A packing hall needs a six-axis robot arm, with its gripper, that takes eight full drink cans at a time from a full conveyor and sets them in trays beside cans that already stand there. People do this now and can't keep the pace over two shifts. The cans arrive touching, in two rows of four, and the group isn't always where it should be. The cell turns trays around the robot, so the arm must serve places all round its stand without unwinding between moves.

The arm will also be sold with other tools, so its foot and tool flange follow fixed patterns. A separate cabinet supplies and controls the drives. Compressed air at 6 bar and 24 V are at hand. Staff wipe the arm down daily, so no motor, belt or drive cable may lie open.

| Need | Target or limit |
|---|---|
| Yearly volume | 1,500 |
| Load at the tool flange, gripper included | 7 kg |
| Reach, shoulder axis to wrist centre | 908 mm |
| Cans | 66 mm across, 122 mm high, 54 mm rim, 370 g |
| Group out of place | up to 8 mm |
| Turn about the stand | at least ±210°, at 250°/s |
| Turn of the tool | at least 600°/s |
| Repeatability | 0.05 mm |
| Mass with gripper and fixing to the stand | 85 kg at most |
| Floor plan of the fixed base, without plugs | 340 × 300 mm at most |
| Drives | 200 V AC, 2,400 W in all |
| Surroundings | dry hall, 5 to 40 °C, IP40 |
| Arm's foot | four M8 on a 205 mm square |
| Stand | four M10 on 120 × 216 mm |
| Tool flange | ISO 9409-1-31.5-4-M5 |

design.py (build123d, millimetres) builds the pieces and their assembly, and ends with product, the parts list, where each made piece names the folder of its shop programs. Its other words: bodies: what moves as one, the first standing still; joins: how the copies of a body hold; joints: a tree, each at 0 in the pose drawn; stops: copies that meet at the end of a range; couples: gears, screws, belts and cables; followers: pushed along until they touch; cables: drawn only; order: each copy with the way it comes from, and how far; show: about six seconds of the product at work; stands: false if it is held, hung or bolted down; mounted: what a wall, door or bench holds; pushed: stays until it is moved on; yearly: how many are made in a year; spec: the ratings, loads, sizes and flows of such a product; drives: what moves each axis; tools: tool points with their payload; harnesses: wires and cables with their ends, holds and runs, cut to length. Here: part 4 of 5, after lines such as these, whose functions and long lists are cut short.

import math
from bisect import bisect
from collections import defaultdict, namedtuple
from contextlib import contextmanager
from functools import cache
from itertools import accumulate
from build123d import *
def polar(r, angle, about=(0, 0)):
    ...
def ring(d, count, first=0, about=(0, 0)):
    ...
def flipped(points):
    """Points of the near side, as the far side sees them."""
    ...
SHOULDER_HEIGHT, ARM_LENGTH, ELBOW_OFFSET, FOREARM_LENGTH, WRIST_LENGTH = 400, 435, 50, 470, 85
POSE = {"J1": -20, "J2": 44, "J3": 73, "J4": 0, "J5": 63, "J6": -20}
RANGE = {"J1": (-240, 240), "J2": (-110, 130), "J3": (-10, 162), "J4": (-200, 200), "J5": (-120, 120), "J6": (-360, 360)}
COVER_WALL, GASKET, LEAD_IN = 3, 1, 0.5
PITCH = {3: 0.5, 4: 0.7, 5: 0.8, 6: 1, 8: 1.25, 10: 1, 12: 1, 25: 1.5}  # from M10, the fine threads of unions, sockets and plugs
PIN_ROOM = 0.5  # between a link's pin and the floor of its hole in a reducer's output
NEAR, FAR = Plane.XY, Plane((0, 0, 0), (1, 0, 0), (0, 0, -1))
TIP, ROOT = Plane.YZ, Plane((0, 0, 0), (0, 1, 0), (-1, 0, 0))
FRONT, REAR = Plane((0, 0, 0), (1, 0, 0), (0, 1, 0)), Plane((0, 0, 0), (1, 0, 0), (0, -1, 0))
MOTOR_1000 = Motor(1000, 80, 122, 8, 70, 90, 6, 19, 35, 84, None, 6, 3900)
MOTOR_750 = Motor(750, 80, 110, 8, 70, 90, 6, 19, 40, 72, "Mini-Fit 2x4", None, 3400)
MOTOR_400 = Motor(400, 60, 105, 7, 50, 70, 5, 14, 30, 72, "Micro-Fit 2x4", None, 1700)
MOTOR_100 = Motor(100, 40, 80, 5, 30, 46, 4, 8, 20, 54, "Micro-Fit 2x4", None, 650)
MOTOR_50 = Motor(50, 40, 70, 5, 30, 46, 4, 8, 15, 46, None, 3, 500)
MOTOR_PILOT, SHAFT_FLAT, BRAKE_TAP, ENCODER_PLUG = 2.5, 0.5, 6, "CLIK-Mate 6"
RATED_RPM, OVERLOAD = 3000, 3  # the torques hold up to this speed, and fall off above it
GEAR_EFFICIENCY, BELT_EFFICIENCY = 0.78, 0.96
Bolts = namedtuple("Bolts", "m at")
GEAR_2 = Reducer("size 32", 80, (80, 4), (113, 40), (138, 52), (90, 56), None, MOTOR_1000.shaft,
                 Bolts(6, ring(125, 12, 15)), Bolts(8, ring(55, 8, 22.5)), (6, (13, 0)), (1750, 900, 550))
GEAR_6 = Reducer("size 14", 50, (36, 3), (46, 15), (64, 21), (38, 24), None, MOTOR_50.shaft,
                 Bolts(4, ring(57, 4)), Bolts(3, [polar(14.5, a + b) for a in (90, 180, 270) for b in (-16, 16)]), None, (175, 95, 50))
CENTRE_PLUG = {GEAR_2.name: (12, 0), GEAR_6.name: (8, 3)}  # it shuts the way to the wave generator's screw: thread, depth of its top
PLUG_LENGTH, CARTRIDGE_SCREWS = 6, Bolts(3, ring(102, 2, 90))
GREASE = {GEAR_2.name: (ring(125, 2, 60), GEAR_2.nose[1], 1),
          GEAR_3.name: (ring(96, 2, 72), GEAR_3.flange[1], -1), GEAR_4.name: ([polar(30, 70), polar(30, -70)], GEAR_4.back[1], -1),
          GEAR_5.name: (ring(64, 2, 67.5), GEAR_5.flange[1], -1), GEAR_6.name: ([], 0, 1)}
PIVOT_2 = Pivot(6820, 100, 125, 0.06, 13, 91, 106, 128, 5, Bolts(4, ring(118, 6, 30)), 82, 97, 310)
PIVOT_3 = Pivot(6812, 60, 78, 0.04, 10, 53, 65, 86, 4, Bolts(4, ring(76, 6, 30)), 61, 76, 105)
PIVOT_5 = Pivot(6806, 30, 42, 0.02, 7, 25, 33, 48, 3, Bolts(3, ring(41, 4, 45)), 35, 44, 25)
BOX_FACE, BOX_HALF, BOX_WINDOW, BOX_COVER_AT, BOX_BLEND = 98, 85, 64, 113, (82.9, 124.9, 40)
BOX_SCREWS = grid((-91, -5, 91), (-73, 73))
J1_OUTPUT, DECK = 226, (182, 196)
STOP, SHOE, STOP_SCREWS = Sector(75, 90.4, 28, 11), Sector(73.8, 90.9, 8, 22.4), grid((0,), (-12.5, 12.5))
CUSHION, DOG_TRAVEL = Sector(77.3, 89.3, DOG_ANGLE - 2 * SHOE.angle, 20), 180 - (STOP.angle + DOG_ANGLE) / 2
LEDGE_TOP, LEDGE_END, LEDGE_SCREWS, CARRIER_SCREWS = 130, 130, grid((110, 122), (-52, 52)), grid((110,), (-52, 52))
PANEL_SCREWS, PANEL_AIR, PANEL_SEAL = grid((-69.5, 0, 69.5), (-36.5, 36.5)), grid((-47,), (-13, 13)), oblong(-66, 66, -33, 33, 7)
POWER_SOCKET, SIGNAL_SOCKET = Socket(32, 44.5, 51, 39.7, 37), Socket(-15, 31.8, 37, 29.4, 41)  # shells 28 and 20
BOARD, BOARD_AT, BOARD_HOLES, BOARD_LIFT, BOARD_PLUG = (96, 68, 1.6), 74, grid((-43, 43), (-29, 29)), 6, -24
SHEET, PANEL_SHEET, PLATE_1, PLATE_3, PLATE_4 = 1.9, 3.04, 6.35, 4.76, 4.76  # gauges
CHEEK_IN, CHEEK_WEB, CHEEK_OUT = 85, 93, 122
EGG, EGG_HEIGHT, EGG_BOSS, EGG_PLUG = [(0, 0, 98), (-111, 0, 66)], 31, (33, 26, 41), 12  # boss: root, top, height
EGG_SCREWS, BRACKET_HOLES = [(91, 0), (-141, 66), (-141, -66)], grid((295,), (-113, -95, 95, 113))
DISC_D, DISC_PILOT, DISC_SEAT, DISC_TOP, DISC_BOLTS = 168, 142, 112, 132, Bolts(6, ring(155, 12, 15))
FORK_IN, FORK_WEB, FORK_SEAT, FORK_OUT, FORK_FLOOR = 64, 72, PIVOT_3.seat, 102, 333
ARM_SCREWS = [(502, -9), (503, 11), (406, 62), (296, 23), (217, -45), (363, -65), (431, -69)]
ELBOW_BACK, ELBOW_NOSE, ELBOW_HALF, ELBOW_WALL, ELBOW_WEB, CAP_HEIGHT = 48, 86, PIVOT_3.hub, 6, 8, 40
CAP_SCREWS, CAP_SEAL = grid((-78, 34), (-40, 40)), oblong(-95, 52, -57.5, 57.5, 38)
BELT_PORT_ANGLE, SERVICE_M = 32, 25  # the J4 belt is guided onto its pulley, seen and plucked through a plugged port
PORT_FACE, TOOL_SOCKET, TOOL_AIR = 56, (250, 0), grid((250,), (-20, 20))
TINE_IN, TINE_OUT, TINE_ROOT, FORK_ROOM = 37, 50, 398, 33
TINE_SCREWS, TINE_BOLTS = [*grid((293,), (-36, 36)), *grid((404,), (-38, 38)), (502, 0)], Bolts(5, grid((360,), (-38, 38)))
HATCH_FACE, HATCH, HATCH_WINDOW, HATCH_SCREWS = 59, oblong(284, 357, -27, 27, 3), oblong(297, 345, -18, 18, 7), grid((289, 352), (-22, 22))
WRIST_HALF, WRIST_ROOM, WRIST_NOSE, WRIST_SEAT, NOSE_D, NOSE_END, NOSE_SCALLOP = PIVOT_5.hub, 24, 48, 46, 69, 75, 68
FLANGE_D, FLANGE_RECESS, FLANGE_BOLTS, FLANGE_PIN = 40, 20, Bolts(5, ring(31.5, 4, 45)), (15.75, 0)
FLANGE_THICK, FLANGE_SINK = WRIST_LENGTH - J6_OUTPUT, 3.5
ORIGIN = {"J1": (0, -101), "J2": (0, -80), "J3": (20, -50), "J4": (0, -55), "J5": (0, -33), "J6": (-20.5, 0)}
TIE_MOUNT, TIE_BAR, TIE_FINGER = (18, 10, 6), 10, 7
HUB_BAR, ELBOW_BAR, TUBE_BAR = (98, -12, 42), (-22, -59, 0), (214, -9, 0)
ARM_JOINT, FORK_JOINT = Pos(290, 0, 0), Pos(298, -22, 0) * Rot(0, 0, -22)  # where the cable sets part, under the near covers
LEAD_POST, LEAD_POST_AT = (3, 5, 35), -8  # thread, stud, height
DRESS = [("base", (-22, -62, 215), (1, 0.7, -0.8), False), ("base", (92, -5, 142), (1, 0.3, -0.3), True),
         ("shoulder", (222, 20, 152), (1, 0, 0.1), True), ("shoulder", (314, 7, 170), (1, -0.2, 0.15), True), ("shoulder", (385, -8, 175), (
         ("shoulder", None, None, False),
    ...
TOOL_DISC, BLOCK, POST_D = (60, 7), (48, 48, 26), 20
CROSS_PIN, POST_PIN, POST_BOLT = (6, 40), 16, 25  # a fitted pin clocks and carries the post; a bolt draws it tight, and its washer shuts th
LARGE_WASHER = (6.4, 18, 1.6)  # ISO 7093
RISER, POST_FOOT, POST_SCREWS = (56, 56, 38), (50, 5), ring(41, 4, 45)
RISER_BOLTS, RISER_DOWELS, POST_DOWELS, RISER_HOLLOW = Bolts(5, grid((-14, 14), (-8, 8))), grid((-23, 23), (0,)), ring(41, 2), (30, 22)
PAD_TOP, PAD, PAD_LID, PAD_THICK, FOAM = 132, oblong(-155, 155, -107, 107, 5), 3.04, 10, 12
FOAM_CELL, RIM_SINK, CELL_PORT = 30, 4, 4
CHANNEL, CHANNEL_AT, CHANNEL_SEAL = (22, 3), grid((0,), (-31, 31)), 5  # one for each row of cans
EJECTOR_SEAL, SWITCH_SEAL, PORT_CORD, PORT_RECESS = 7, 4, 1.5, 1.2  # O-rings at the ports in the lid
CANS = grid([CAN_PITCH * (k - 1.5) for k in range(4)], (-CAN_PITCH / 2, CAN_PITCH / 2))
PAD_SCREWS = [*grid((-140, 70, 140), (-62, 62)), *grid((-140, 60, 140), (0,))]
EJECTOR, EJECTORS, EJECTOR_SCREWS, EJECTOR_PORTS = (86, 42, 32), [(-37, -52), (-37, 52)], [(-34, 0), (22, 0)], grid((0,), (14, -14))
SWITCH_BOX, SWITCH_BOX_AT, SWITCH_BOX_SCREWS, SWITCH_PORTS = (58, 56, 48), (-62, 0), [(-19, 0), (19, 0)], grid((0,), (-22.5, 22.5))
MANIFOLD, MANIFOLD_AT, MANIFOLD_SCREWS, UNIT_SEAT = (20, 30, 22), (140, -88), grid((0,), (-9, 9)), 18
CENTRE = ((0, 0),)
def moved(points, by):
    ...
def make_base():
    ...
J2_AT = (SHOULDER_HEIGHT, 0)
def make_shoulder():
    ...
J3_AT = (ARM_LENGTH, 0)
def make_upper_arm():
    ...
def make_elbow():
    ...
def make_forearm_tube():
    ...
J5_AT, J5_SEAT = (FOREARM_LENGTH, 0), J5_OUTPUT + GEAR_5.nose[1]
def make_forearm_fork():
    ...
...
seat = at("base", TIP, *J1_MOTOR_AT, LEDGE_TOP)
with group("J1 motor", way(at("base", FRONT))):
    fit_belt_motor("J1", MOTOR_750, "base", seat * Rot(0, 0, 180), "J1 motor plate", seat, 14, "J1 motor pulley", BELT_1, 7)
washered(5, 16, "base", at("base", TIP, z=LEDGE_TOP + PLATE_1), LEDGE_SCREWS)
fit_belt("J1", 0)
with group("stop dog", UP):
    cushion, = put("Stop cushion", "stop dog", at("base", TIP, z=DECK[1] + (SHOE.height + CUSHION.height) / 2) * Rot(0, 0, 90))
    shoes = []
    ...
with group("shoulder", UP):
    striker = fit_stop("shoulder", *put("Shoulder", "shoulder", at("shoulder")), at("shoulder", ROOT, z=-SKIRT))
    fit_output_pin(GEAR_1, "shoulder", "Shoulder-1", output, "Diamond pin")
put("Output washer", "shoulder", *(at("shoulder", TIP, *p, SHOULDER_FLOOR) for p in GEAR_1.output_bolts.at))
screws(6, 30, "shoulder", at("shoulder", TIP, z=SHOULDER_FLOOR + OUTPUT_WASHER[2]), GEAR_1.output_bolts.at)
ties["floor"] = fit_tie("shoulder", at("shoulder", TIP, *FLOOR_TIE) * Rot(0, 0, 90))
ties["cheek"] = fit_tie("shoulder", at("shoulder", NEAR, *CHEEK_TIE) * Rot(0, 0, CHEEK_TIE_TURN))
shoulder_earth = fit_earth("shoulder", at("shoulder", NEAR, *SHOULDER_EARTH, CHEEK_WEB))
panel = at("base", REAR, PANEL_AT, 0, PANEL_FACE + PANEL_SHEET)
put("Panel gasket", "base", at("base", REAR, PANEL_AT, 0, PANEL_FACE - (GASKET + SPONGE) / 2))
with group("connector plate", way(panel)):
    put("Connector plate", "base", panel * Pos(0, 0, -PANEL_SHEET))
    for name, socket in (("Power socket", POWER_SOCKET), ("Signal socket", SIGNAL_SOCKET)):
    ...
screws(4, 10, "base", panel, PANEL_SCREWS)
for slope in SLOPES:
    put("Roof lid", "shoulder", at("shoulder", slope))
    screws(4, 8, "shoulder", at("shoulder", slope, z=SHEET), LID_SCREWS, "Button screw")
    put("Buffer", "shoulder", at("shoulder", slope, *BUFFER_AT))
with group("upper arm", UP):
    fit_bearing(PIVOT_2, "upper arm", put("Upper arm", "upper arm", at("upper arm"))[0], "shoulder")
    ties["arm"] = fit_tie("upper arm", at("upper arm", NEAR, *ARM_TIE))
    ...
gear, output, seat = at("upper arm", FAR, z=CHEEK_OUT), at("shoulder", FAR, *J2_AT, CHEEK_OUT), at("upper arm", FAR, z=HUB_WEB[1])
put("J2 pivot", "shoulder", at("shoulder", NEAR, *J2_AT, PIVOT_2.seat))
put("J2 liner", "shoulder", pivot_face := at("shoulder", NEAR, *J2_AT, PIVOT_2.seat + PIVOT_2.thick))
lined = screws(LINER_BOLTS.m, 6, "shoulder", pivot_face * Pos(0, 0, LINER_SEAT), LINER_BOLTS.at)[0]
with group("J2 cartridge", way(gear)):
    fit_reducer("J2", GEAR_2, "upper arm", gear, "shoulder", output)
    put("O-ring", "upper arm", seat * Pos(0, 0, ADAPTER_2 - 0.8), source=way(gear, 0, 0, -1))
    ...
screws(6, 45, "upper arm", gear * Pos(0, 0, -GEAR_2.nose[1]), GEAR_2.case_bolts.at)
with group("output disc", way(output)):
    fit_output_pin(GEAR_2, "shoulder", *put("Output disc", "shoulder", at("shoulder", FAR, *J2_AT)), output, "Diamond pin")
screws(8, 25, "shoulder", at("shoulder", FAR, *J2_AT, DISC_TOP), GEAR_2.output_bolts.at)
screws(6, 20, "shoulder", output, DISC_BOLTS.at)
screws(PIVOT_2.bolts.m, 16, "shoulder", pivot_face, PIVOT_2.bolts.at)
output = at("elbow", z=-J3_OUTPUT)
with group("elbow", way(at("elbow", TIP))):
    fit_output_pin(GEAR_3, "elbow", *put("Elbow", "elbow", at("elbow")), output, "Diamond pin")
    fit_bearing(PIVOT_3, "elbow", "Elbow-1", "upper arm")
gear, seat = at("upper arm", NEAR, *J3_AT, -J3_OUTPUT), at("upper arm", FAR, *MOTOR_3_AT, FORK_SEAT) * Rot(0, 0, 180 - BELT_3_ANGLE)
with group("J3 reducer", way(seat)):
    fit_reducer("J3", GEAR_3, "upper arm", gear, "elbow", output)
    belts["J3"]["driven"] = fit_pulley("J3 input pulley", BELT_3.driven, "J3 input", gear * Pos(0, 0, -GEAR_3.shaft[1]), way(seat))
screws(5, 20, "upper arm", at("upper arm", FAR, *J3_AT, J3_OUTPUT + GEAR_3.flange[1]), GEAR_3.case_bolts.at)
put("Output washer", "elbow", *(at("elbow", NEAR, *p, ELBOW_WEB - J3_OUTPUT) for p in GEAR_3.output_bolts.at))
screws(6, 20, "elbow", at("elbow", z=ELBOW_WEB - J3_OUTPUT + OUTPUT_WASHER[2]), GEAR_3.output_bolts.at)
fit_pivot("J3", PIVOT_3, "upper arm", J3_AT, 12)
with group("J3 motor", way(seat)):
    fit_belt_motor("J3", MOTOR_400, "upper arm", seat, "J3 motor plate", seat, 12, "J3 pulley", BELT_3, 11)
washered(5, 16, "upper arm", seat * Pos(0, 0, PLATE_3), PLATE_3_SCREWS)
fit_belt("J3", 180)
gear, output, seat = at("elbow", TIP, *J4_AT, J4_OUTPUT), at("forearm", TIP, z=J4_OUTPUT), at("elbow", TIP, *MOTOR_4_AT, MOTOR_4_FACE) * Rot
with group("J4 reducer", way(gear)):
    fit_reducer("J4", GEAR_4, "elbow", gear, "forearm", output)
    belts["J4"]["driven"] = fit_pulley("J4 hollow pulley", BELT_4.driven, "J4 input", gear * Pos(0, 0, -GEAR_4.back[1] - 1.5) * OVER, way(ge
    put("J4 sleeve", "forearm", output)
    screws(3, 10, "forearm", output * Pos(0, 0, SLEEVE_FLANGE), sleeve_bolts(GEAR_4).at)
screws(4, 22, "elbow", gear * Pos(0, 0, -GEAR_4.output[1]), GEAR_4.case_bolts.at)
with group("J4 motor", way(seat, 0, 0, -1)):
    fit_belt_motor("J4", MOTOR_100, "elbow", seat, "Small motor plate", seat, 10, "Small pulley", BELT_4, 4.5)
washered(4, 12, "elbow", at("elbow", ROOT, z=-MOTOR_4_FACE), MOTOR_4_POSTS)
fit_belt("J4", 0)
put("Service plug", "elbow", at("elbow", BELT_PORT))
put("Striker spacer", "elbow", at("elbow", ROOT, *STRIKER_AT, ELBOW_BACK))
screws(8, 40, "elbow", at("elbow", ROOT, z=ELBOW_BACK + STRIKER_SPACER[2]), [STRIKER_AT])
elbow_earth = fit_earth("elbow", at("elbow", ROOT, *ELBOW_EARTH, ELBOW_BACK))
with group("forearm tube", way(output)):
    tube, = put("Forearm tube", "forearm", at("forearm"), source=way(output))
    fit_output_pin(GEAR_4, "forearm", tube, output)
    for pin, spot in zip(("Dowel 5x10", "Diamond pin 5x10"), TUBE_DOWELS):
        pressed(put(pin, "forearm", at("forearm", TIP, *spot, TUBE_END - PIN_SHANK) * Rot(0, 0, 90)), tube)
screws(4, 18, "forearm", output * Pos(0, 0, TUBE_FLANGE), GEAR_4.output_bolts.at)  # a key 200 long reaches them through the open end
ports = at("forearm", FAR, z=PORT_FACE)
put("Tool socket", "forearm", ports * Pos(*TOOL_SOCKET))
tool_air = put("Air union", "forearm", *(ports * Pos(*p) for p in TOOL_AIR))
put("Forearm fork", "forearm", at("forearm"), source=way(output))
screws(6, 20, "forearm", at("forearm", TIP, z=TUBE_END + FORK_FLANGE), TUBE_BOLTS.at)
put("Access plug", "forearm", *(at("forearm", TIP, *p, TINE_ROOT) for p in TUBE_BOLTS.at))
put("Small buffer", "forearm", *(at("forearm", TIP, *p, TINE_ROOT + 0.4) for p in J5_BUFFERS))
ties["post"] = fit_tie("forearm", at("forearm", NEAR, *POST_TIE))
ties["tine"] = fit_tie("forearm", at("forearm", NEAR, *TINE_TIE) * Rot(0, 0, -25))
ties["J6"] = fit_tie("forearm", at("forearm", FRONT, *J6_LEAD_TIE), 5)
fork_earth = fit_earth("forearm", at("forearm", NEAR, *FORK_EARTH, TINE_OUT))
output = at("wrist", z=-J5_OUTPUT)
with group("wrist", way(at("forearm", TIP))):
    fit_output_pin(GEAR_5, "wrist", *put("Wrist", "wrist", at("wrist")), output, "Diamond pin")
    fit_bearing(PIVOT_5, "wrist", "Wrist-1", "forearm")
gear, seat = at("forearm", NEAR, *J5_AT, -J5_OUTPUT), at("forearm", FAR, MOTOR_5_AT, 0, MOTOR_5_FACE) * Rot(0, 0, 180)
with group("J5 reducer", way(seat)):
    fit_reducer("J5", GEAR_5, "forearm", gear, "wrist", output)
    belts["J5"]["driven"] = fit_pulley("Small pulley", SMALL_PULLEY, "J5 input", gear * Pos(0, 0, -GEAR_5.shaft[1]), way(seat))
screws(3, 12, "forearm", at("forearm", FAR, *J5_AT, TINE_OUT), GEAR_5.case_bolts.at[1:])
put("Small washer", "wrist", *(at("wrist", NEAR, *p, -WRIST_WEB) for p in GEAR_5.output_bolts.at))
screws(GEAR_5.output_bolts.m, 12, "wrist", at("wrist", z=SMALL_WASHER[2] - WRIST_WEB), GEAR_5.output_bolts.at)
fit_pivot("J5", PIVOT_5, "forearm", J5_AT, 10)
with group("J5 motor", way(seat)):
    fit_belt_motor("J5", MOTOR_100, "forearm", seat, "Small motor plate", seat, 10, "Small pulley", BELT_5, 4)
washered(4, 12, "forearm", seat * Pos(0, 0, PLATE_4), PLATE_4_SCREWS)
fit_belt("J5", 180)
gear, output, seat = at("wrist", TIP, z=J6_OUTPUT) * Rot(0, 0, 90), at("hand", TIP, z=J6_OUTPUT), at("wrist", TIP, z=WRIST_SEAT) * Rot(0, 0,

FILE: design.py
with group("J6 cartridge", way(gear), 150):
    fit_motor("J6", MOTOR_50, "wrist", seat)
    put("J6 adapter", "wrist", seat)
    bolt_motor("J6", 12)
    fit_reducer("J6", GEAR_6, "wrist", gear, "hand", output)
    lock_generator("J6", 8, "Centre plug", "hand", output)
put("Nose cap", "wrist", at("wrist", TIP))
screws(4, 30, "wrist", at("wrist", TIP, z=NOSE_SCALLOP), GEAR_6.case_bolts.at)
tool, DOWN = at("hand", ROOT, z=-WRIST_LENGTH), [0, 0, -1]
with group("tool flange", DOWN, 100):
    put("Tool flange", "hand", output)
    # The tool's pin is shut in between J6's output and the floor of its hole in the block
    pressed(put("Diamond pin 5x20", "hand", tool * Pos(*FLANGE_PIN, FLANGE_THICK - PIN_ROOM) * UNDER.location, source=DOWN), "Tool flange-1")
screws(3, 10, "hand", output * Pos(0, 0, FLANGE_THICK - FLANGE_SINK), GEAR_6.output_bolts.at)
foot = seat * brake_tap(MOTOR_50)
lead_post, = put("Lead post", "wrist", foot)
last_drive, = screws(3, 5, "wrist", foot * Pos(0, 0, LEAD_POST[2]), CENTRE)

# ---- battery board
board = at("base", FRONT, BOARD_AT, 0, LEDGE_END + BOARD_LIFT)
with group("battery unit", way(board)):
    carrier, = put("Board carrier", "base", at("base", FRONT, z=LEDGE_END))
    pressed(put("Standoff", "base", *(board * Pos(*p, -BOARD_LIFT) for p in BOARD_HOLES)), carrier)
    put("Battery board", "base", board)
    screws(3, 6, "base", board * Pos(0, 0, BOARD[2]), BOARD_HOLES)
last_inside = screws(4, 8, "base", at("base", FRONT, z=LEDGE_END + SHEET), CARRIER_SCREWS)[0]

# ---- plugs in the setting holes and in J2's grease holes; J1's lies on the curved floor of the far cheek's pocket
for body, host, place in (("shoulder", "Shoulder-1", at("shoulder", TIP, *ORIGIN["J1"], SHOULDER_HEIGHT + EGG[1][0] - EGG[1][2] + 5)),
                          ("shoulder", "Shoulder-1", at("shoulder", NEAR, *J2_AT, CHEEK_WEB) * Pos(*ORIGIN["J2"])),
                          ("upper arm", "Upper arm-1", at("upper arm", NEAR, *J3_AT, FORK_WEB) * Pos(*ORIGIN["J3"])),
                          ("forearm", "Forearm fork-1", at("forearm", NEAR, *J5_AT, TINE_OUT) * Pos(*ORIGIN["J5"]))):
    pressed(step([copy("Setting plug", body, place)], way(place), 60), host)
put("Access plug", "shoulder", *(at("shoulder", FAR, *J2_AT, DISC_TOP - 0.5) * Pos(*p) for p in GREASE[GEAR_2.name][0]))

# ---- covers; three of their screws are posts for the clips of the outer lines
fit_cover("Base cover", "Base gasket", "base", at("base", FRONT, BOX_COVER_AT, 0, BOX_FACE), 4, 10, BOX_SCREWS)
for side in (NEAR, FAR):
    face = at("shoulder", side, *J2_AT, CHEEK_OUT)
    fit_cover("Shoulder cover", "Shoulder gasket", "shoulder", face, 4, 12, EGG_SCREWS[1:])
    fit_sleeved("shoulder", face, EGG_BOLTS, 12, (25, 20) if side is NEAR else None)
    joins.append([*put("Blanking plug", "shoulder", face * Pos(0, 0, GASKET + EGG_BOSS[2])), f"Shoulder cover-{len(places['Shoulder cover'])}", "snap"])
fit_cover("Near arm cover", "Arm gasket", "upper arm", at("upper arm", z=FORK_OUT), 4, 12, ARM_SCREWS[1:])
fit_cover("Far arm cover", "Arm gasket", "upper arm", at("upper arm", FAR, z=FORK_OUT), 4, 12, flipped(ARM_SCREWS[1:]), at("upper arm", z=-FORK_OUT - GASKET))
fit_sleeved("upper arm", at("upper arm", z=FORK_OUT), ARM_BOLTS, 12, (25, 52))
fit_sleeved("upper arm", at("upper arm", FAR, z=FORK_OUT), Bolts(ARM_BOLTS.m, flipped(ARM_BOLTS.at)), 12)
fit_cover("Elbow cap", "Elbow gasket", "elbow", at("elbow", ROOT, z=ELBOW_BACK), 4, 12, CAP_SCREWS)
fit_cover("Fork cover", "Fork gasket", "forearm", at("forearm", z=TINE_OUT), 3, 10, TINE_SCREWS)
fit_sleeved("forearm", at("forearm", z=TINE_OUT), TINE_BOLTS, 16, (18, 30))
fit_cover("Fork cover", "Fork gasket", "forearm", at("forearm", FAR, z=TINE_OUT), 3, 10, TINE_SCREWS[:-1])
fit_sleeved("forearm", at("forearm", FAR, z=TINE_OUT), TINE_BOLTS, 16)
screws(3, 16, "forearm", at("forearm", FAR, z=TINE_OUT + GASKET + COVER_WALL), TINE_SCREWS[-1:])
put("Fork hatch", "forearm", at("forearm", FRONT, z=HATCH_FACE))
screws(3, 8, "forearm", at("forearm", FRONT, z=HATCH_FACE + SHEET), HATCH_SCREWS, "Button screw")

# ---- the way of the outer lines, each place with its X along them, and the ties that bunch them
dress = []
for body, spot, heading, bunched in DRESS:
    place = FRAME[body] * Plane(spot, heading, Vector(heading).cross(Vector(0, 0, 1).cross(Vector(heading)))).location if spot else clips[body]
    dress += [(body, place * Pos(x, 0)) for x in ((-3, 3) if bunched else (0,))]
    if bunched:
        order[-1].append({"put": [copy("Cable tie", body, place * TIP.location)], "in_place": "tied"})

# ---- gripper
pad, lid = tool * Pos(0, 0, -PAD_TOP - PAD_LID), tool * Pos(0, 0, -PAD_TOP)
put("Tool disc", "hand", tool, source=DOWN)
put("Tool block", "hand", tool * Pos(0, 0, -TOOL_DISC[1]), source=DOWN)
screws(5, 40, "hand", tool * Pos(0, 0, -TOOL_DISC[1] - BLOCK[2]) * OVER, FLANGE_BOLTS.at)
with group("gripper", DOWN, 100):
    plate, = put("Vacuum plate", "hand", pad)
    joins.append([*put("Foam pad", "hand", pad * Pos(0, 0, -PAD_THICK - FOAM), source=DOWN), plate, "glue"])
    put("Vacuum gasket", "hand", *(pad * Pos(*p, -(GASKET + SPONGE) / 2) for p in CHANNEL_AT))
    with group("vacuum lid", UP, 100):
        riser, = put("Riser", "hand", tool * Pos(0, 0, -RISER_TOP))
        pressed(put("Dowel 5x16", "hand", *(lid * Pos(*p, -7) for p in RISER_DOWELS), source=DOWN), riser)
        pressed(put("Dowel 4x8", "hand", *(tool * Pos(*p, -RISER_TOP - 4) for p in POST_DOWELS)), riser)
        put("Vacuum lid", "hand", pad, source=DOWN)
        screws(RISER_BOLTS.m, 12, "hand", pad * UNDER.location, RISER_BOLTS.at)
    screws(4, 12, "hand", lid, PAD_SCREWS, "Button screw")
    put("Post", "hand", tool)
    screws(4, 12, "hand", tool * Pos(0, 0, POST_FOOT[1] - RISER_TOP), POST_SCREWS)
    put("Ejector O-ring", "hand", *(lid * Pos(*p, PORT_RECESS / 2) for e in EJECTORS for p in moved(EJECTOR_PORTS, e)))
    put("Switch O-ring", "hand", *(lid * Pos(*p, PORT_RECESS / 2) for p in moved(SWITCH_PORTS, SWITCH_BOX_AT)))
    put("Ejector", "hand", *(lid * Pos(*p) for p in EJECTORS))
    inlets = [lid * Pos(x + EJECTOR[0] / 2, y, 20) * TIP.location for x, y in EJECTORS]
    put("Ejector union", "hand", *inlets)
    put("Vacuum switch", "hand", lid * Pos(*SWITCH_BOX_AT))
    put("Valve", "hand", valve := lid * Pos(*MANIFOLD_AT))
    screws(4, 30, "hand", lid * Pos(0, 0, UNIT_SEAT), PAD_TAPS[len(PAD_SCREWS):])
flank = tool * FRONT.location * Pos(0, 0, BLOCK[1] / 2)
put("Cross pin", "hand", flank * Pos(0, POST_PIN, -CROSS_PIN[1]))
put("Large washer", "hand", flank * Pos(0, POST_BOLT))
screws(6, 30, "hand", flank * Pos(0, POST_BOLT, LARGE_WASHER[2]), CENTRE)
for p in CANS:
    step([copy("Can", "hand", pad * Pos(*p, RIM_SINK - PAD_THICK - FOAM))], DOWN, 60)

# ================================================================ wiring
# Supply rails, all from the controller's cabinet, whose two-channel stop circuit takes the power off the drives and so closes the brakes:
#   200 V three-phase from six servo stages, by the power socket: J1 4.8 A, J2 6 A, J3 2.6 A, J4 and J5 0.8 A, J6 0.9 A (two to three times that for seconds)
#   earth by the power socket to the base's own screw and to the motors; from a second screw a chain of AWG18 bonds shoulder, upper arm,
#     elbow and fork, and from the fork AWG20 bonds the wrist through its motor: 0.09 ohm in all. Rings with two wires are those for 2.5 mm2.
#   24 V from six brake outputs, by the power socket: 0.4 A each at most; in a motor's plug an empty column parts them from the phases
#   5 V for the six encoders, 0.1 A each, by the signal socket, in plugs of their own; each has a thin screened pair for its data,
#     whose screen is carried through every plug to the encoder, and is earthed in the base
#   3.6 V from the battery board to each encoder while the controller is off; it returns by the encoders' 0 V, which
#     are spliced to the cells' minus in the base, so the counts last with both sockets unplugged. Its level goes out by the signal socket.
#   24 V and ten signals for the tool, by the signal socket to the forearm's M12 socket; two air lines at 6 bar beside them (this gripper takes the outer lines instead)
# On the bench the sockets are screwed to the connector plate and the lower set is soldered to them. Its free end is then drawn through the gasket,
# the window and J1, and the plate is screwed on. The upper set goes in while the tube is open.
MOTOR_WIRE = {1000: ("AWG16", 6), 750: ("AWG18", 4.8), 400: ("AWG22", 2.6), 100: ("AWG26", 0.8), 50: ("AWG26", 0.9)}
POWER_PINS = {"U": (1, "red"), "V": (2, "white"), "W": (5, "black"), "PE": (6, "green-yellow"), "BRAKE+": (4, "yellow"), "BRAKE-": (8, "blue")}
CORE_COLOURS = "brown blue white green pink yellow black grey red violet orange white".split()
TOOL_NETS, BOND = ["TOOL_24V", "TOOL_0V", *(f"TOOL_IO{n}" for n in range(1, 11))], "AWG18 PTFE flex green-yellow"


def solder_cups(name, socket):
    """The back of a receptacle, with its cups in rings."""
    back, pitch = panel * Pos(socket.at, 0, -14), socket.shell / 4.5
    cups = [(0, 0), *ring(pitch, 6), *ring(2 * pitch, 12), *ring(3 * pitch, socket.pins - 19)]
    return {"on": name, "by": "solder", "at": point(back), "out": way(back, 0, 0, -1), "pins": {str(k + 1): point(back, *p) for k, p in enumerate(cups)}}


def hose_end(name, frame, z):
    return {"on": name, "by": "fitting", "at": point(frame, 0, 0, z), "out": way(frame, 0, 0, z)}


def earth_end(screw, place, *out):
    return {"on": screw, "by": "ring M4", "at": point(place, 0, 0, 1), "out": way(place, *out), "row": way(place)}


def later(after, entries):
    return {name: {**entry, "after": after} for name, entry in entries.items()}


def motor_plugs(axis):
    motor, _, frame, parts = motors[axis]
    facing = {"out": way(frame, 1, 0, 0), "row": way(frame, 0, 1, 0), "keyed": "of two swapped branches, one doesn't reach"}
    return {f"{axis} power": {"on": parts[2], "by": motor.plug, "at": point(frame, motor.frame / 2, 0, -motor.socket), **facing},
            f"{axis} encoder": {"on": parts[3], "by": ENCODER_PLUG, "at": point(frame, *encoder_socket(motor)), **facing}}


def inline(body, frame, plugs, out, other):
    """One set's halves of the pairs that lie along a frame's X."""
    return {name: {"body": body, "by": by, "at": point(frame, 0, y, z), "out": way(frame, out, 0, 0), "row": way(frame, 0, 1, 0), "mates": f"{other}.{name}"}
            for name, (by, y, z) in plugs.items()}


def tied(name, bundle, aside=0, rise=0):
    place = places["Tie mount"][int(ties[name].rpartition("-")[2]) - 1]
    return {"tie": ties[name], "at": point(place, 0, aside, TIE_MOUNT[2] + bundle / 2 + 0.8), "along": way(place, 1, 0, rise)}


def on_bar(casting_copy, body, bar, bundle):
    return {"tie": casting_copy, "at": point(FRAME[body], bar[0], bar[1] + (TIE_FINGER + bundle) / 2 + 2, bar[2]), "along": way(FRAME[body], 1, 0, 0)}


def laced(*run):
    return {"via": run, "cover": "ties"}


def via(body, *points):
    return [point(FRAME[body], *p) for p in points]


def coil(frame, start, end):
    """Points on a coil about a frame's Z, between two places (radius, angle, height)."""
    count = round(abs(end[1] - start[1]) / 45)
    spots = ([a + (b - a) * k / count for a, b in zip(start, end)] for k in range(count + 1))
    return [point(frame, *polar(r, angle), z) for r, angle, z in spots]


def sleeved(*run):
    """In a loose, greased braid each wire, pair and hose twists and bends on its own."""
    return {"via": run, "cover": "braid"}


def motor_wire(axis, net, start, end):
    size, amps = MOTOR_WIRE[motors[axis].unit.watts]
    size, amps = ("AWG26", 0.4) if "BRAKE" in net else ("AWG20" if axis == "J6" else size, 0) if net == "PE" else (size, amps)
    return ["PE" if net == "PE" else f"{axis}_{net}", start, end, f"{size} PTFE flex {POWER_PINS[net][1]}", amps]


def tool_wires(start, first, end, last):
    return [[net, f"{start}.{first + k}", f"{end}.{last + k}", f"AWG28 PTFE flex {CORE_COLOURS[k]}", 0.5 if k < 2 else 0.05] for k, net in enumerate(TOOL_NETS)]


def encoder_wires(axis, starts, ends):
    """An encoder's supply, return and battery."""
    nets = [(f"{axis}_5V", "brown", 0.1), ("GND", "blue", 0.1), (f"BAT{axis[1]}", "orange", 0.001)]
    return [[net, start, end, f"AWG28 PTFE flex {colour}", amps] for (net, colour, amps), start, end in zip(nets, starts, ends)]


def three(plug, first):
    return [f"{plug}.{first + k}" for k in range(3)]


def data_pair(axis, start, first, end, last):
    """Two thin-wall FEP cores in a served screen, from pin first of one end and pin last of the other onward; it bears 1100 degrees a metre."""
    cores = [(f"{axis}_DATA+", "white", 0.02), (f"{axis}_DATA-", "green", 0.02), ("SCREEN", "grey", 0)]
    return {"kind": "3x0.05 screened twisted robot cable", "d": 1.6, "from": start, "to": end,
            "cores": [[net, str(first + k), str(last + k), colour, amps] for k, (net, colour, amps) in enumerate(cores)]}


def hoses(start, end, kind="PU hose 4x2.5"):
    return [{"kind": kind, "d": 4, "from": f"{start} {k}", "to": f"{end} {k}"} for k in (1, 2)]


def flying_leads(axis, after, plugs, holds, runs):
    """The leads that a motor comes with."""
    motor, _, frame, parts = motors[axis]
    grommet = frame * lead_outlet(motor)
    outlet = {"on": parts[2], "by": "lead", "at": point(grommet), "out": way(grommet), "pins": {str(k + 1): point(grommet, *p) for k, p in enumerate(ring(motor.frame / 12, 12))}}
    return {"name": f"{axis} leads", "after": after, "ends": {"motor": outlet, **plugs}, "holds": holds, "runs": runs,
            "wires": [motor_wire(axis, net, f"motor.{k}", f"{axis} power.{POWER_PINS[net][0]}") for k, net in enumerate(POWER_PINS, 1)]
            + encoder_wires(axis, three("motor", 7), three(f"{axis} encoder", 1)),
            "cables": [data_pair(axis, "motor", 10, f"{axis} encoder", 4)]}


# housing, and place across the link; no two that lie together are alike
WRIST_PLUGS = {"wrist phases": ("Micro-Fit 2x6", -34, 99), "wrist 24 V": ("Micro-Fit 2x9", -6, 101), "wrist encoders": ("Micro-Fit 2x10", -10, 88),
               "air 1": ("fitting", -8, 77), "air 2": ("fitting", -20, 77)}
J2_PLUGS = {"J2 power": ("Mini-Fit 2x4", -38, 116), "J2 encoder": ("Micro-Fit 2x3", -18, 118)}

J6_PLUGS = {"J6 power": ("Micro-Fit 2x4", 0, 11), "J6 encoder": ("Micro-Fit 2x3", 0, 0)}
TOOL_PLUG = {"tool": ("Micro-Fit 2x6", 18, 8)}
in_arm, in_fork = ("upper arm", FRAME["upper arm"] * ARM_JOINT), ("forearm", FRAME["forearm"] * FORK_JOINT)
J1_AIR, J4_AIR = ({f"{axis} air {k}": ("fitting", y, 0) for k, y in ((1, -4.5), (2, 4.5))} for axis in ("J1", "J4"))
in_cheek, in_elbow = ("shoulder", at("shoulder", NEAR, 282, -30, 108)), ("elbow", at("elbow", NEAR, 8, -ELBOW_OFFSET, 7.5))
in_tube = ("forearm", at("forearm", x=TOOL_SOCKET[0] + 8))

lower_wires = [["PE", "power.37", "earth.1", BOND], ["PE", "bond.1", "shoulder earth.1", BOND], ["PE", "shoulder earth.1", "arm earth.1", BOND],
               ["GND", "battery.7", "zero.1", "AWG26 flex black", 0.01], ["GND", "zero.1", "signal.19", "AWG22 flex black", 0.6],
               ["SCREEN", "screens.1", "signal.20", "AWG22 flex grey"], ["SCREEN>PE", "screens.1", "bond.1", "AWG20 flex green-yellow"],
               ["BAT_LEVEL", "battery.8", "signal.21", "AWG26 flex violet", 0.01], *tool_wires("signal", 25, "wrist 24 V", 7)]
upper_wires = [["PE", "arm earth.1", "elbow earth.1", BOND], ["PE", "elbow earth.1", "fork earth.1", BOND], *tool_wires("wrist 24 V", 7, "tool", 1)]
lower_cables, upper_cables, used = hoses("J1 air", "air"), hoses("air", "J4 air"), defaultdict(int)
for k, axis in enumerate(POSE):
    for pin, net in enumerate(POWER_PINS, 6 * k + 1):
        plug, pair = f"{axis} power.{POWER_PINS[net][0]}", "wrist 24 V" if "BRAKE" in net else "wrist phases"
        if k < 3:
            lower_wires.append(motor_wire(axis, net, f"power.{pin}", plug))
        elif (axis, net) == ("J6", "PE"):
            upper_wires.append(motor_wire(axis, net, "fork earth.1", plug))
        else:
            used[pair] += 1
            lower_wires.append(motor_wire(axis, net, f"power.{pin}", f"{pair}.{used[pair]}"))
            upper_wires.append(motor_wire(axis, net, f"{pair}.{used[pair]}", plug))
    plug, first = (f"{axis} encoder", 1) if k < 3 else ("wrist encoders", 6 * (k - 3) + 1)
    lower_wires += encoder_wires(axis, [f"signal.{3 * k + 1}", "zero.1", f"battery.{k + 1}"], three(plug, first))
    lower_cables.append(data_pair(axis, "strip", 3 * k + 1, plug, first + 3))
    if k >= 3:
        upper_wires += encoder_wires(axis, three(plug, first), three(f"{axis} encoder", 1))
        upper_cables.append(data_pair(axis, plug, first + 3, f"{axis} encoder", 4))
    lands = [f"signal.{3 * k + 2}", f"signal.{3 * k + 3}", "screens.1"]
    lower_wires += [[net, f"strip.{pin}", land, f"AWG30 PTFE flex {colour}", amps] for (net, pin, _, colour, amps), land in zip(lower_cables[-1]["cores"], lands)]

lower_set = {
    "name": "Lower set", "after": "@connector plate", "wires": lower_wires, "cables": lower_cables,
    "ends": {"power": solder_cups("Power socket-1", POWER_SOCKET), "signal": solder_cups("Signal socket-1", SIGNAL_SOCKET),
             **{name: {"by": by, "at": point(FRAME["base"], *p), "along": way(FRAME["base"], *heading)}
                for name, by, p, heading in (("zero", "splice", (96, -84, -5), (-0.3, 1, -0.5)), ("screens", "splice", (87, -67, -20), (-0.6, 0.85, -1)),
                                             ("strip", "strip", (74, -54, -40), (-0.7, 0.6, -1)))},
             **inline(*in_cheek, J1_AIR, 1, "J1 air coil"),
             "earth": earth_end(*base_earths[0], 0, -1, 0), "bond": earth_end(*base_earths[1], 0, -1, 0), "shoulder earth": earth_end(*shoulder_earth, -0.3, -1, 0),
             "battery": {"board": "Battery board-1", "ref": "J1", "after": last_inside}, **motor_plugs("J1"),
             **later("@J3 motor", {**motor_plugs("J3"), "arm earth": earth_end(*arm_earths[0], -1, -0.4, 0), **inline(*in_arm, J2_PLUGS, -1, "J2 leads")}),
             **later(tool_air[-1], inline(*in_arm, WRIST_PLUGS, -1, "Upper set"))},
    "holds": {"base": tied("base", 12, rise=0.15), "floor": tied("floor", 12), "cheek": tied("cheek", 14), **later("@J2 cartridge", {"motor": tied("motor", 13, rise=0.1)}),
              **later(lined, {"hub": on_bar("Upper arm-1", "upper arm", HUB_BAR, 14)}),
              "window": {"at": point(FRAME["upper arm"], 212, -20, 46), "along": way(FRAME["upper arm"], 1, -0.1, 0.1)}},
    "runs": [
        laced("power", 240, *via("base", (135, -68, -15), (85, -42, -58), (35, -15, -82)), "base"),
        ["signal", 28, "zero", 26, "screens", 29, "strip"],
        laced("strip", 125, *via("base", (56, -40, -64), (30, -15, -82)), "base"),
        ["earth", 155, *via("base", (44, 80, -50), (28, 40, -64), (22, 12, -78)), "base"],
        ["bond", 158, *via("base", (60, 80, -50), (36, 40, -64), (24, 12, -78)), "base"],
        ["base", 85, *via("base", (28, 2, -22), (50, 15, -4)), "J1 power"],
        ["base", 95, *via("base", (24, 6, -18), (32, 30, -1)), "J1 encoder"],
        laced("base", 250, *via("base", (18, 10, 0), (35, 50, 48), (45, 110, 54), (50, 134, 56)), "battery"),
        sleeved("base", 317, *via("base", (24, 0, -20), (50, 0, -2), (90, 0, 0), (145, 0, 0), (225, 0, 0)), *via("shoulder", (256, 0, 8), (266, 0, 34)), "floor"),
        sleeved("floor", 112, *via("shoulder", (264, 0, 98), (290, -16, 114)), "cheek"),
        ["cheek", 105, *via("shoulder", (298, -18, 122), (284, 10, 112)), "shoulder earth"],
        *([name, 46, "cheek"] for name in J1_AIR),
        sleeved("cheek", 440, *coil(at("shoulder", NEAR, *J2_AT), (68, -110, 118), (46, 160, 132)), *coil(at("shoulder", NEAR, *J2_AT), (36, 205, 120), (33, 295, 70)), "motor"),
        sleeved("motor", 93, "hub"),
        ["hub", 155, *via("upper arm", (165, -20, 18)), "J3 power"],
        ["hub", 155, *via("upper arm", (165, -16, 28)), "J3 encoder"],
        laced("hub", 120, "window"),
        ["window", 150, *via("upper arm", (262, -6, 62), (300, 4, 80)), "arm earth"],
        *(["window", length, name] for name, length in zip({**WRIST_PLUGS, **J2_PLUGS}, (100, 100, 90, 90, 90, 110, 110)))]}

threaded_plugs = {**later("@J5 motor", motor_plugs("J5")), **later(last_drive, inline(*in_fork, J6_PLUGS, -1, "J6 leads")), **inline(*in_tube, TOOL_PLUG, -1, "Tool leads")}
upper_set = {
    "name": "Upper set", "after": tool_air[-1], "wires": upper_wires, "cables": upper_cables,
    "ends": {**inline(*in_arm, WRIST_PLUGS, 1, "Lower set"), **motor_plugs("J4"),
             **{name: {**end, "fitted_in_place": True} for name, end in threaded_plugs.items()},  # their crimped contacts pass J4, and then click into the housings
             **inline(*in_elbow, J4_AIR, -1, "J4 air coil"),
             "arm earth": earth_end(*arm_earths[1], -0.3, -1, 0), "elbow earth": earth_end(*elbow_earth, 0, -1, 0),
             **later(fork_earth[0], {"fork earth": earth_end(*fork_earth, -1, 0, 0)})},
    "holds": {"arm": tied("arm", 13), "elbow": on_bar("Elbow-1", "elbow", ELBOW_BAR, 13), "tube": on_bar(tube, "forearm", TUBE_BAR, 9),
              **later(fork_earth[0], {"post": tied("post", 6.6)})},
    "runs": [
        *([name, length, "arm"] for name, length in zip(WRIST_PLUGS, (75, 70, 63, 71, 72))),
        ["arm earth", 65, *via("upper arm", (352, 10, 77), (338, 0, 82)), "arm"],
        sleeved("arm", 275, *via("upper arm", (400, -4, 104), (430, 0, 95)), *via("elbow", (0, -4, 55), (-35, -18, 34), (-64, -34, 16), (-50, -50, 2)), "elbow"),
        ["elbow earth", 65, *via("elbow", (-48, -42, -14)), "elbow"],
        ["elbow", 135, *via("elbow", (8, -56, -14), (0, -52, -36), (-16, -40, -16)), "J4 power"],
        ["elbow", 175, *via("elbow", (12, -58, -14), (-2, -58, -38), (-30, -36, -16)), "J4 encoder"],
        *(["elbow", 32, name] for name in J4_AIR),
        sleeved("elbow", 242, *via("elbow", (70, -ELBOW_OFFSET, -3)), "tube"),
        ["tube", 45, "tool"], ["tube", 85, "J6 power"], ["tube", 85, "J6 encoder"],
        ["tube", 95, "post"], ["post", 26, "J5 power"], ["tube", 130, *via("forearm", (290, 0, 24)), "J5 encoder"],
        ["post", 105, *via("forearm", (332, 20, 26), (360, 25, 46)), "fork earth"]]}

# Hoses bear little twist, so they cross J1 and J4 as twin spiral tubes round the wires; their set turns are drawn as loose loops
COILED = "coiled PU hose 4x2.5"
j1_coil = {
    "name": "J1 air coil", "after": "@connector plate", "cables": hoses("air in", "J1 air", COILED), "holds": {"foot": tied("coil", 7), "head": tied("floor", 7, 10)},
    "ends": {**{f"air in {k + 1}": hose_end(base_air[k], panel * Pos(*p), -8) for k, p in enumerate(PANEL_AIR)}, **inline(*in_cheek, J1_AIR, -1, "Lower set")},
    "runs": [["air in 1", 135, "foot"], ["air in 2", 125, "foot"], *(["head", 65, name] for name in J1_AIR),
             {"via": ["foot", 780, *coil(at("base", TIP, -6), (42, 45, 18), (40, -675, 95)), *via("base", (145, 9, -4), (225, -9, 0)), *via("shoulder", (252, -11, 20)), "head"], "cover": "bonded"}]}
j4_coil = {
    "name": "J4 air coil", "after": tool_air[-1], "cables": hoses("J4 air", "air out", COILED),
    "holds": {"sleeve": {"at": point(FRAME["elbow"], 40, -ELBOW_OFFSET, 4.5), "along": way(FRAME["elbow"], 1, 0, 0)},
              "tube": {"tie": tube, "at": point(FRAME["forearm"], TUBE_BAR[0] - 12, TUBE_BAR[1] - 12, 12), "along": way(FRAME["forearm"], 0.25, 0, -1)}},
    "ends": {**inline(*in_elbow, J4_AIR, 1, "Upper set"), **{f"air out {k + 1}": hose_end(tool_air[k], ports * Pos(*p), -8) for k, p in enumerate(TOOL_AIR)}},
    "runs": [*([name, 33, "sleeve"] for name in J4_AIR), ["tube", 105, "air out 1"], ["tube", 88, "air out 2"],
             {"via": ["sleeve", 510, *via("forearm", (106, 0, 4.5)), *coil(at("forearm", TIP), (26, 180, 138), (34, 855, 186)), "tube"], "cover": "bonded"}]}

j2_leads = flying_leads("J2", "@J3 motor", inline(*in_arm, J2_PLUGS, 1, "Lower set"), {"web": tied("J2", 8)}, [
    sleeved("motor", 335, *via("upper arm", (85, -36, 32), (200, -50, 38), (280, -42, 56)), "web"),
    *(["web", length, *via("upper arm", (366, -40, 100)), name] for name, length in zip(J2_PLUGS, (115, 125)))])
on_post = {"tie": lead_post, "at": point(FRAME["wrist"], 0, 5.5 - LEAD_POST_AT, MOTOR_50.frame / 2 + LEAD_POST[2] - 1), "along": way(FRAME["wrist"], 1, 0.25, 0.35)}
j6_leads = flying_leads("J6", last_drive, inline(*in_fork, J6_PLUGS, 1, "Upper set"), {"wrist": on_post, "tine": tied("tine", 5), "wall": tied("J6", 5)}, [
    ["motor", 50, *via("wrist", (-2, -7, 27), (-6, 0, 40)), "wrist"],
    sleeved("wrist", 215, *coil(at("forearm", NEAR, FOREARM_LENGTH - 3, 0), (17, 80, 60), (20, -460, 58)), "tine"),
    sleeved("tine", 118, *via("forearm", (400, -12, 60), (378, -20, 46), (362, -28, 20)), "wall"),
    *(["wall", length, name] for name, length in zip(J6_PLUGS, (35, 33)))])
tool_leads = {
    "name": "Tool leads", "after": tool_air[-1], "wires": tool_wires("socket", 1, "tool", 1), "runs": [["socket", 85, *via("forearm", (262, 4, -22), (280, 14, -6)), "tool"]],
    "ends": {"tool": {**inline(*in_tube, TOOL_PLUG, 1, "Upper set")["tool"], "fitted_in_place": True},
             "socket": {"on": "Tool socket-1", "by": "lead", "at": point(ports, *TOOL_SOCKET, -8), "out": way(ports, 0, 0, -1),
                        "pins": {str(k + 1): point(ports, *p, -8) for k, p in enumerate(ring(7, 9, 0, TOOL_SOCKET) + ring(3, 3, 0, TOOL_SOCKET))}}}}

outlets = [valve * Pos(-MANIFOLD[0] / 2, y, 13) * ROOT.location for y in (-7, 7)]
gripper_hoses = [
    {"name": f"Ejector hose {k + 1}", "ends": {"valve": hose_end("Valve-1", outlets[k], 0.01), "ejector": hose_end(f"Ejector union-{k + 1}", inlets[k], 36)},
     "runs": [{"via": ["valve", length, *bow, "ejector"], "cover": "red sleeve"}], "cables": [{"kind": "PU hose 6x4", "d": 6, "from": "valve", "to": "ejector"}]}
    for k, (length, bow) in enumerate(((103, []), (225, [point(lid, 85, -15, 62)])))]


def outer_line(d, finish, dy, dz, end):
    """One of the three lines that the cell's builder dresses outside the arm, for the packing moves only."""
    through = [[body, point(place, 0, dy, dz), way(place, 1, 0, 0)] for body, place in dress]
    return {"d": d, "finish": finish, "through": [*through, ["hand", point(tool, 272 + dy, -82, -72 + dz), way(tool, 0.1, 0, -1)], *end]}


def valve_end(y, z):
    return [["hand", point(valve, MANIFOLD[0] / 2, y, z), way(tool, -1, 0, 0)]]


outer_lines = [
    outer_line(9.5, "white plastic", -3.1, 0, valve_end(-6, 12)),  # air to the valve
    outer_line(5.5, "black rubber", 3.9, 2.9, valve_end(8, 14)),  # the valve's coil
    outer_line(5.5, "black rubber", 3.9, -2.9, [["hand", point(lid, 120, 0, 25), way(tool, -1, 0.5, 0)], ["hand", point(lid, 0, 38, 40), way(tool, -1, 0, 0)],
                                              ["hand", point(lid, SWITCH_BOX_AT[0] + SWITCH_BOX[0] / 2, 23, 43), way(tool, -1, -0.3, 0)]])]  # the vacuum switch

# ================================================================ the parts list
WHITE, BLACK, BRIGHT, STEEL, SPONGE_GREY = "#ecebe6 paint", "black plastic", "aluminium", "blackened steel", "#55565a rubber"
pieces = {}
for material, finish, names in (
        ("cast iron", WHITE, ["Base"]),
        ("aluminium A356", WHITE, ["Shoulder", "Upper arm", "Elbow", "Forearm tube", "Forearm fork", "Wrist"]),
        ("PC-ABS V0", "#ecebe6 plastic", ["Base cover", "Shoulder cover", "Near arm cover", "Far arm cover", "Elbow cap", "Fork cover"]),
        ("foam", SPONGE_GREY, ["Base gasket", "Panel gasket", "Shoulder gasket", "Arm gasket", "Elbow gasket", "Fork gasket", "Vacuum gasket"]),
        ("steel C45", STEEL, ["J2 pivot", "J3 pivot", "J5 pivot", "Output disc", "Stop dog", "Stop block"]),
        ("TPU", "#c8922d plastic", ["Stop cushion"]),
        ("stainless steel 303", "stainless steel", ["Tool flange"]),
        ("acetal (POM)", "white plastic", ["J1 sleeve", "J2 liner", "J4 sleeve"]),
        ("ABS", BLACK, ["Vacuum plate"]),
        ("foam", "black rubber", ["Foam pad"]),
        ("aluminium 6061-T6", BRIGHT, ["Mounting plate", "J2 adapter", "J6 adapter", "Tool disc", "Tool block", "J1 motor pulley", "J1 hollow pulley", "J3 pulley", "J3 input pulley",
                                       "J4 hollow pulley", "Small pulley"]),
        ("aluminium 6061-T6", WHITE, ["Nose cap"]),
        ("aluminium 6061-T6", "black paint", ["Post", "Riser", "Vacuum lid"]),
        ("mild steel S235", "zinc steel", ["J1 motor plate", "J3 motor plate", "Small motor plate", "Bottom plate", "Connector plate", "Board carrier"]),
        ("mild steel S235", WHITE, ["Roof lid", "Fork hatch"]),
        ("FR4", "green plastic", ["Battery board"])):
    pieces.update({name: {"folder": name.lower().replace(" ", "_"), "material": material, "finish": finish} for name in names})


def bought(name, sold_as, finish, material, grams, threads=()):
    pieces[name] = {"bought": sold_as, "finish": finish, "material": material, "grams": round(grams, 1), **({"threads": list(threads)} if threads else {})}


def thread(male, m, z0, z1, x=0, y=0):
    return {"male": male, "d": m, "pitch": PITCH[m], "from": [x, y, z0], "to": [x, y, z1]}


def tapped(m, mouth, deep):
    return {"male": False, "d": m, "pitch": PITCH[m], "from": point(mouth), "to": point(mouth, 0, 0, -deep)}


for motor in (MOTOR_1000, MOTOR_750, MOTOR_400, MOTOR_100, MOTOR_50):
    for part, finish, share in (("Stator", "black paint", 0.58), ("Rotor", "steel", 0.18), ("Brake", "dark grey paint", 0.2), ("Encoder", "#b02a22 plastic", 0.04)):
        bought(f"{part} {motor.watts} W", f"AC servo motor 200 V {motor.watts} W, {motor.frame} frame, short built-in type, with thermal protector, 24 V brake and absolute encoder",
               finish, "steel", share * motor.grams)
    if motor.end_tap:
        pieces[f"Rotor {motor.watts} W"]["threads"] = [thread(False, motor.end_tap, motor.reach, motor.reach - 2.5 * motor.end_tap)]
    if not motor.plug:
        pieces[f"Brake {motor.watts} W"]["threads"] = [tapped(3, brake_tap(motor), BRAKE_TAP)]
for axis, (gear, *_) in reducers.items():
    sold_as = f"strain wave reducer {gear.name}, {gear.ratio}:1, sealed, with crossed roller bearing"
    bought(f"{axis} circular spline", sold_as, STEEL, "steel", gear.grams[0], [tapped(3, *hole) for hole in case_taps(gear)])
    bought(f"{axis} oil seal", sold_as, "black rubber", "rubber NBR", gear.output[0] / 40)
    bought(f"{axis} flexspline", sold_as, "steel", "steel", gear.grams[1], [thread(False, m, 0, -deep, x, y) for m, x, y, deep in output_taps(gear)])
    if gear.name in CENTRE_PLUG:
        m, top = CENTRE_PLUG[gear.name]
        pieces[f"{axis} flexspline"]["threads"].append(thread(False, m, -top, -top - PLUG_LENGTH - 2))
    bought(f"{axis} wave generator", sold_as, "steel", "steel", gear.grams[2])
for axis, drive in belts.items():
    belt = drive["belt"]
    bought(f"{axis} belt", f"timing belt HTD {belt.length}-{belt.driver.pitch}M-{belt.width}", "black rubber", "rubber CR", belt.length * belt.width / 280)
for pivot in (PIVOT_2, PIVOT_3, PIVOT_5):
    for part in ("outer", "inner"):
        bought(f"Bearing {pivot.bearing} {part}", f"sealed ball bearing {pivot.bearing}-2RS C3, {pivot.journal} x {pivot.outside} x {pivot.width}", "steel", "steel", pivot.grams / 2)
for name in places:
    kind, _, size = name.rpartition(" ")
    if standard := {"Screw": "ISO4762", "Earth screw": "ISO4762", "Button screw": "ISO7380", "Set screw": "ISO4026", "Dowel": "ISO2338", "Washer": "ISO7089"}.get(kind):
        pieces[name] = {"bought": f"{standard} {size}", "finish": STEEL}
pieces["O-ring"], pieces["Standoff"] = {"bought": f"ORING {GEAR_2.back[0]}x2"}, {"bought": f"STANDOFF M3x{BOARD_LIFT}"}
pieces["Ejector O-ring"], pieces["Switch O-ring"] = ({"bought": f"ORING {bore}x{PORT_CORD}"} for bore in (EJECTOR_SEAL, SWITCH_SEAL))
pieces["Union nut"] = {"bought": "ISO4035 M10x1", "finish": "nickel"}
bought("Large washer", "large washer ISO 7093 6.4 x 18", "zinc steel", "steel", 2.8)
bought("Small washer", "small washer ISO 7092 4.3 x 8, 300 HV", STEEL, "steel", 0.1)
bought("Output washer", "small washer ISO 7092 6.4 x 11, 300 HV", STEEL, "steel", 0.8)
bought("Earth lock washer", "serrated lock washer DIN 6798 A 4.3", "zinc steel", "steel", 0.2)
bought("Grease nipple", "flush grease nipple M3", "brass", "brass", 0.5, [thread(True, 3, 0, -4)])
bought("Tie mount", "screw-down cable tie mount", BLACK, "PA6", 1)
bought("Power socket", "box receptacle MS3102 28-21, 37 solder contacts, 13 A 500 V", "dark grey paint", "aluminium", 95)
bought("Signal socket", "box receptacle MS3112 20-41, 41 solder contacts", "dark grey paint", "aluminium", 45)
bought("Tool socket", "panel socket M12, 12 contacts, with flying leads", "nickel", "brass", 14, [thread(True, 12, 0, -8)])
bought("Air union", "push-in union for 4 mm tube at both ends, M10x1", "nickel", "brass", 10, [thread(True, 10, 0, -8)])
bought("Ejector union", "push-in union with filter for 6 mm tube, M10x1", "chrome", "brass", 24, [thread(True, 10, 0, -8)])
bought("Buffer", "urethane stop buffer 16 x 5 on an M4 stud", "black rubber", "steel", 3, [thread(True, 4, 0, -6)])
bought("Small buffer", "urethane stop buffer 12 x 4 on an M3 stud", "black rubber", "steel", 1, [thread(True, 3, 0, -4)])
bought("Service plug", "screw plug M25x1.5 with hexagon socket", WHITE, "aluminium", 12, [thread(True, SERVICE_M, 0, -6)])
bought("Access plug", "headless screw plug M12x1 with hexagon socket", "zinc steel", "steel", 4, [thread(True, 12, 0, -PLUG_LENGTH)])
bought("Centre plug", "headless screw plug M8 with hexagon socket", "zinc steel", "steel", 1.5, [thread(True, 8, 0, -PLUG_LENGTH)])
bought("Cross pin", "dowel pin ISO 8735 6 m6 x 40, tapped for a puller", "steel", "steel", 8)
bought("Diamond pin 6x12", "straight diamond locating pin 6 x 12, hardened, shank m6, lands e7", STEEL, "steel", 2.2)
bought("Diamond pin 5x10", "straight diamond locating pin 5 x 10, hardened, shank m6, lands e7", STEEL, "steel", 1.3)
bought("Diamond pin 5x20", "straight diamond locating pin 5 x 20, hardened, shank m6, lands e7", STEEL, "steel", 2.3)
bought("Diamond pin 4x8", "straight diamond locating pin 4 x 8, hardened, shank m6, lands e7", STEEL, "steel", 0.6)
bought("Striker spacer", "steel spacer sleeve 8.4 x 13 x 25", "zinc steel", "steel", 15)
for m, (bore, d, length) in LIMITER.items():
    bought(f"Limiter M{m}", f"steel spacer sleeve {bore} x {d} x {length}", "zinc steel", "steel", 0.8)

bought("Lead post", f"hexagon spacer M3x{LEAD_POST[2]}, male and female", "zinc steel", "steel", 4.5, [thread(True, 3, 0, -LEAD_POST[1]), tapped(3, Pos(0, 0, LEAD_POST[2]), 9)])
bought("Cable tie", "cable tie 100 x 4", "#3f7fd0 plastic", "PA6", 0.5)
bought("Blanking plug", "push-in blanking plug 12", "#303034 plastic", "LDPE", 1)
bought("Setting plug", "push-in plug for a 6 mm hole", "#303034 plastic", "LDPE", 0.2)
bought("Clip post M4", "hexagon spacer M4x25, male and female, yellow zinc", "brass", "steel", 7, [thread(True, 4, 0, -12), thread(False, 4, 25, 16)])
bought("Clip post M5", "hexagon spacer M5x18, male and female", "zinc steel", "steel", 8, [thread(True, 5, 0, -14), thread(False, 5, 18, 9)])
bought("Hose clip", "P-clip DIN 3016, 16 x 12, yellow zinc", "brass", "steel", 8)
bought("Ejector", "multi-stage vacuum ejector with silencer, 6 bar, -85 kPa", BLACK, "PA6-GF30", 160,
       [{"male": False, "d": 10, "pitch": 1, "from": [EJECTOR[0] / 2, 0, 20], "to": [EJECTOR[0] / 2 - 10, 0, 20]}])
bought("Vacuum switch", "vacuum switch unit 24 V, two channels", BLACK, "PA6-GF30", 140)
bought("Valve", "solenoid valve 3/2, normally open, 24 V 1 W, with push-in ports", "#8c3b35 plastic", "PA6-GF30", 45)
bought("Can", "drink can 355 ml, full", "#b48c9c paint", "aluminium", 370)
pieces["Can"]["prop"] = True

# ================================================================ joints and drives
# axis: the link that carries it, the link that it moves, its direction there, the mean and peak N m that its reducer bears, degrees a second
# At these speeds the motors turn at 5760, 4280, 6000, 4680, 6000 and 6000 rpm, the wave generators at 4800, 4280, 4800, 2810, 6000 and 6000.
# The controller holds each motor to its reducer's peak, and slows a move by the load that is set for the tool.
AXES = {"J1": ("base", "shoulder", (1, 0, 0), 281, 433, 288), "J2": ("shoulder", "upper arm", (0, 0, 1), 217, 395, 321),
        "J3": ("upper arm", "elbow", (0, 0, 1), 113, 178, 360), "J4": ("elbow", "forearm", (1, 0, 0), 44, 73, 337),
        "J5": ("forearm", "wrist", (0, 0, 1), 19, 29, 450), "J6": ("wrist", "hand", (1, 0, 0), 9, 23, 720)}
joints, couples, drives = [], [], []
for axis, (on, moves, direction, mean, peak, speed) in AXES.items():
    motor, gear, line = motors[axis], reducers[axis], way(FRAME[moves], *direction)
    fast = f"{axis} input" if axis in belts else f"{axis} rotor"
    joints.append({"name": axis, "type": "hinge", "on": on, "moves": moves, "at": point(gear.frame), "axis": line, "range": [a - POSE[axis] for a in RANGE[axis]]})
    joints.append({"name": f"{axis} rotor", "type": "hinge", "on": motor.body, "moves": f"{axis} rotor", "at": point(motor.frame), "axis": line})
    couples.append({"follows": fast, "drive": axis, "ratio": gear.unit.ratio * (-1 if gear.body == on else 1), "between": gear.copies[2:0:-1], "unit": True})
    if axis in belts:
        joints.append({"name": fast, "type": "hinge", "on": gear.body, "moves": fast, "at": point(gear.frame), "axis": line})
        couples.append({"follows": f"{axis} rotor", "drive": fast, "between": [belts[axis]["driver"], belts[axis]["driven"]], "belt": belts[axis]["copy"]})
    stage = belts[axis]["belt"].driven.teeth / belts[axis]["belt"].driver.teeth * BELT_EFFICIENCY if axis in belts else 1
    torque = motor.unit.watts / (RATED_RPM * math.tau / 60) * stage * gear.unit.ratio * GEAR_EFFICIENCY
    drives.append({"joint": axis, "by": motor.copies[:2], "rated": round(min(torque, mean), 1), "peak": round(min(OVERLOAD * torque, peak), 1), "speed": speed, "brake": True})
joints.append({"name": "J1 stop", "type": "hinge", "on": "base", "moves": "stop dog", "at": point(at("base", TIP, z=DECK[1] + SHOE.height / 2)), "axis": UP, "range": [-DOG_TRAVEL, DOG_TRAVEL]})

if __name__ == "__main__":
    def placed(name, piece):
        return [place * piece for place in places[name]]

    assembly = Compound(children=[
        *placed("Base", make_base()),  # Base
        *placed("Shoulder", make_shoulder()),  # Shoulder
        *placed("Upper arm", make_upper_arm()),  # Upper arm
        *placed("Elbow", make_elbow()),  # Elbow
        *placed("Forearm tube", make_forearm_tube()),  # Forearm tube
        *placed("Forearm fork", make_forearm_fork()),  # Forearm fork
        *placed("Wrist", make_wrist()),  # Wrist
        *placed("Base cover", make_base_cover()),  # Base cover
        *placed("Shoulder cover", make_shoulder_cover()),  # Shoulder cover
        *placed("Near arm cover", make_near_arm_cover()),  # Near arm cover
        *placed("Far arm cover", make_far_arm_cover()),  # Far arm cover
        *placed("Elbow cap", make_elbow_cap()),  # Elbow cap
        *placed("Fork cover", make_fork_cover()),  # Fork cover
        *placed("Base gasket", make_base_gasket()),  # Base gasket
        *placed("Panel gasket", make_panel_gasket()),  # Panel gasket
        *placed("Shoulder gasket", make_shoulder_gasket()),  # Shoulder gasket
        *placed("Arm gasket", make_arm_gasket()),  # Arm gasket
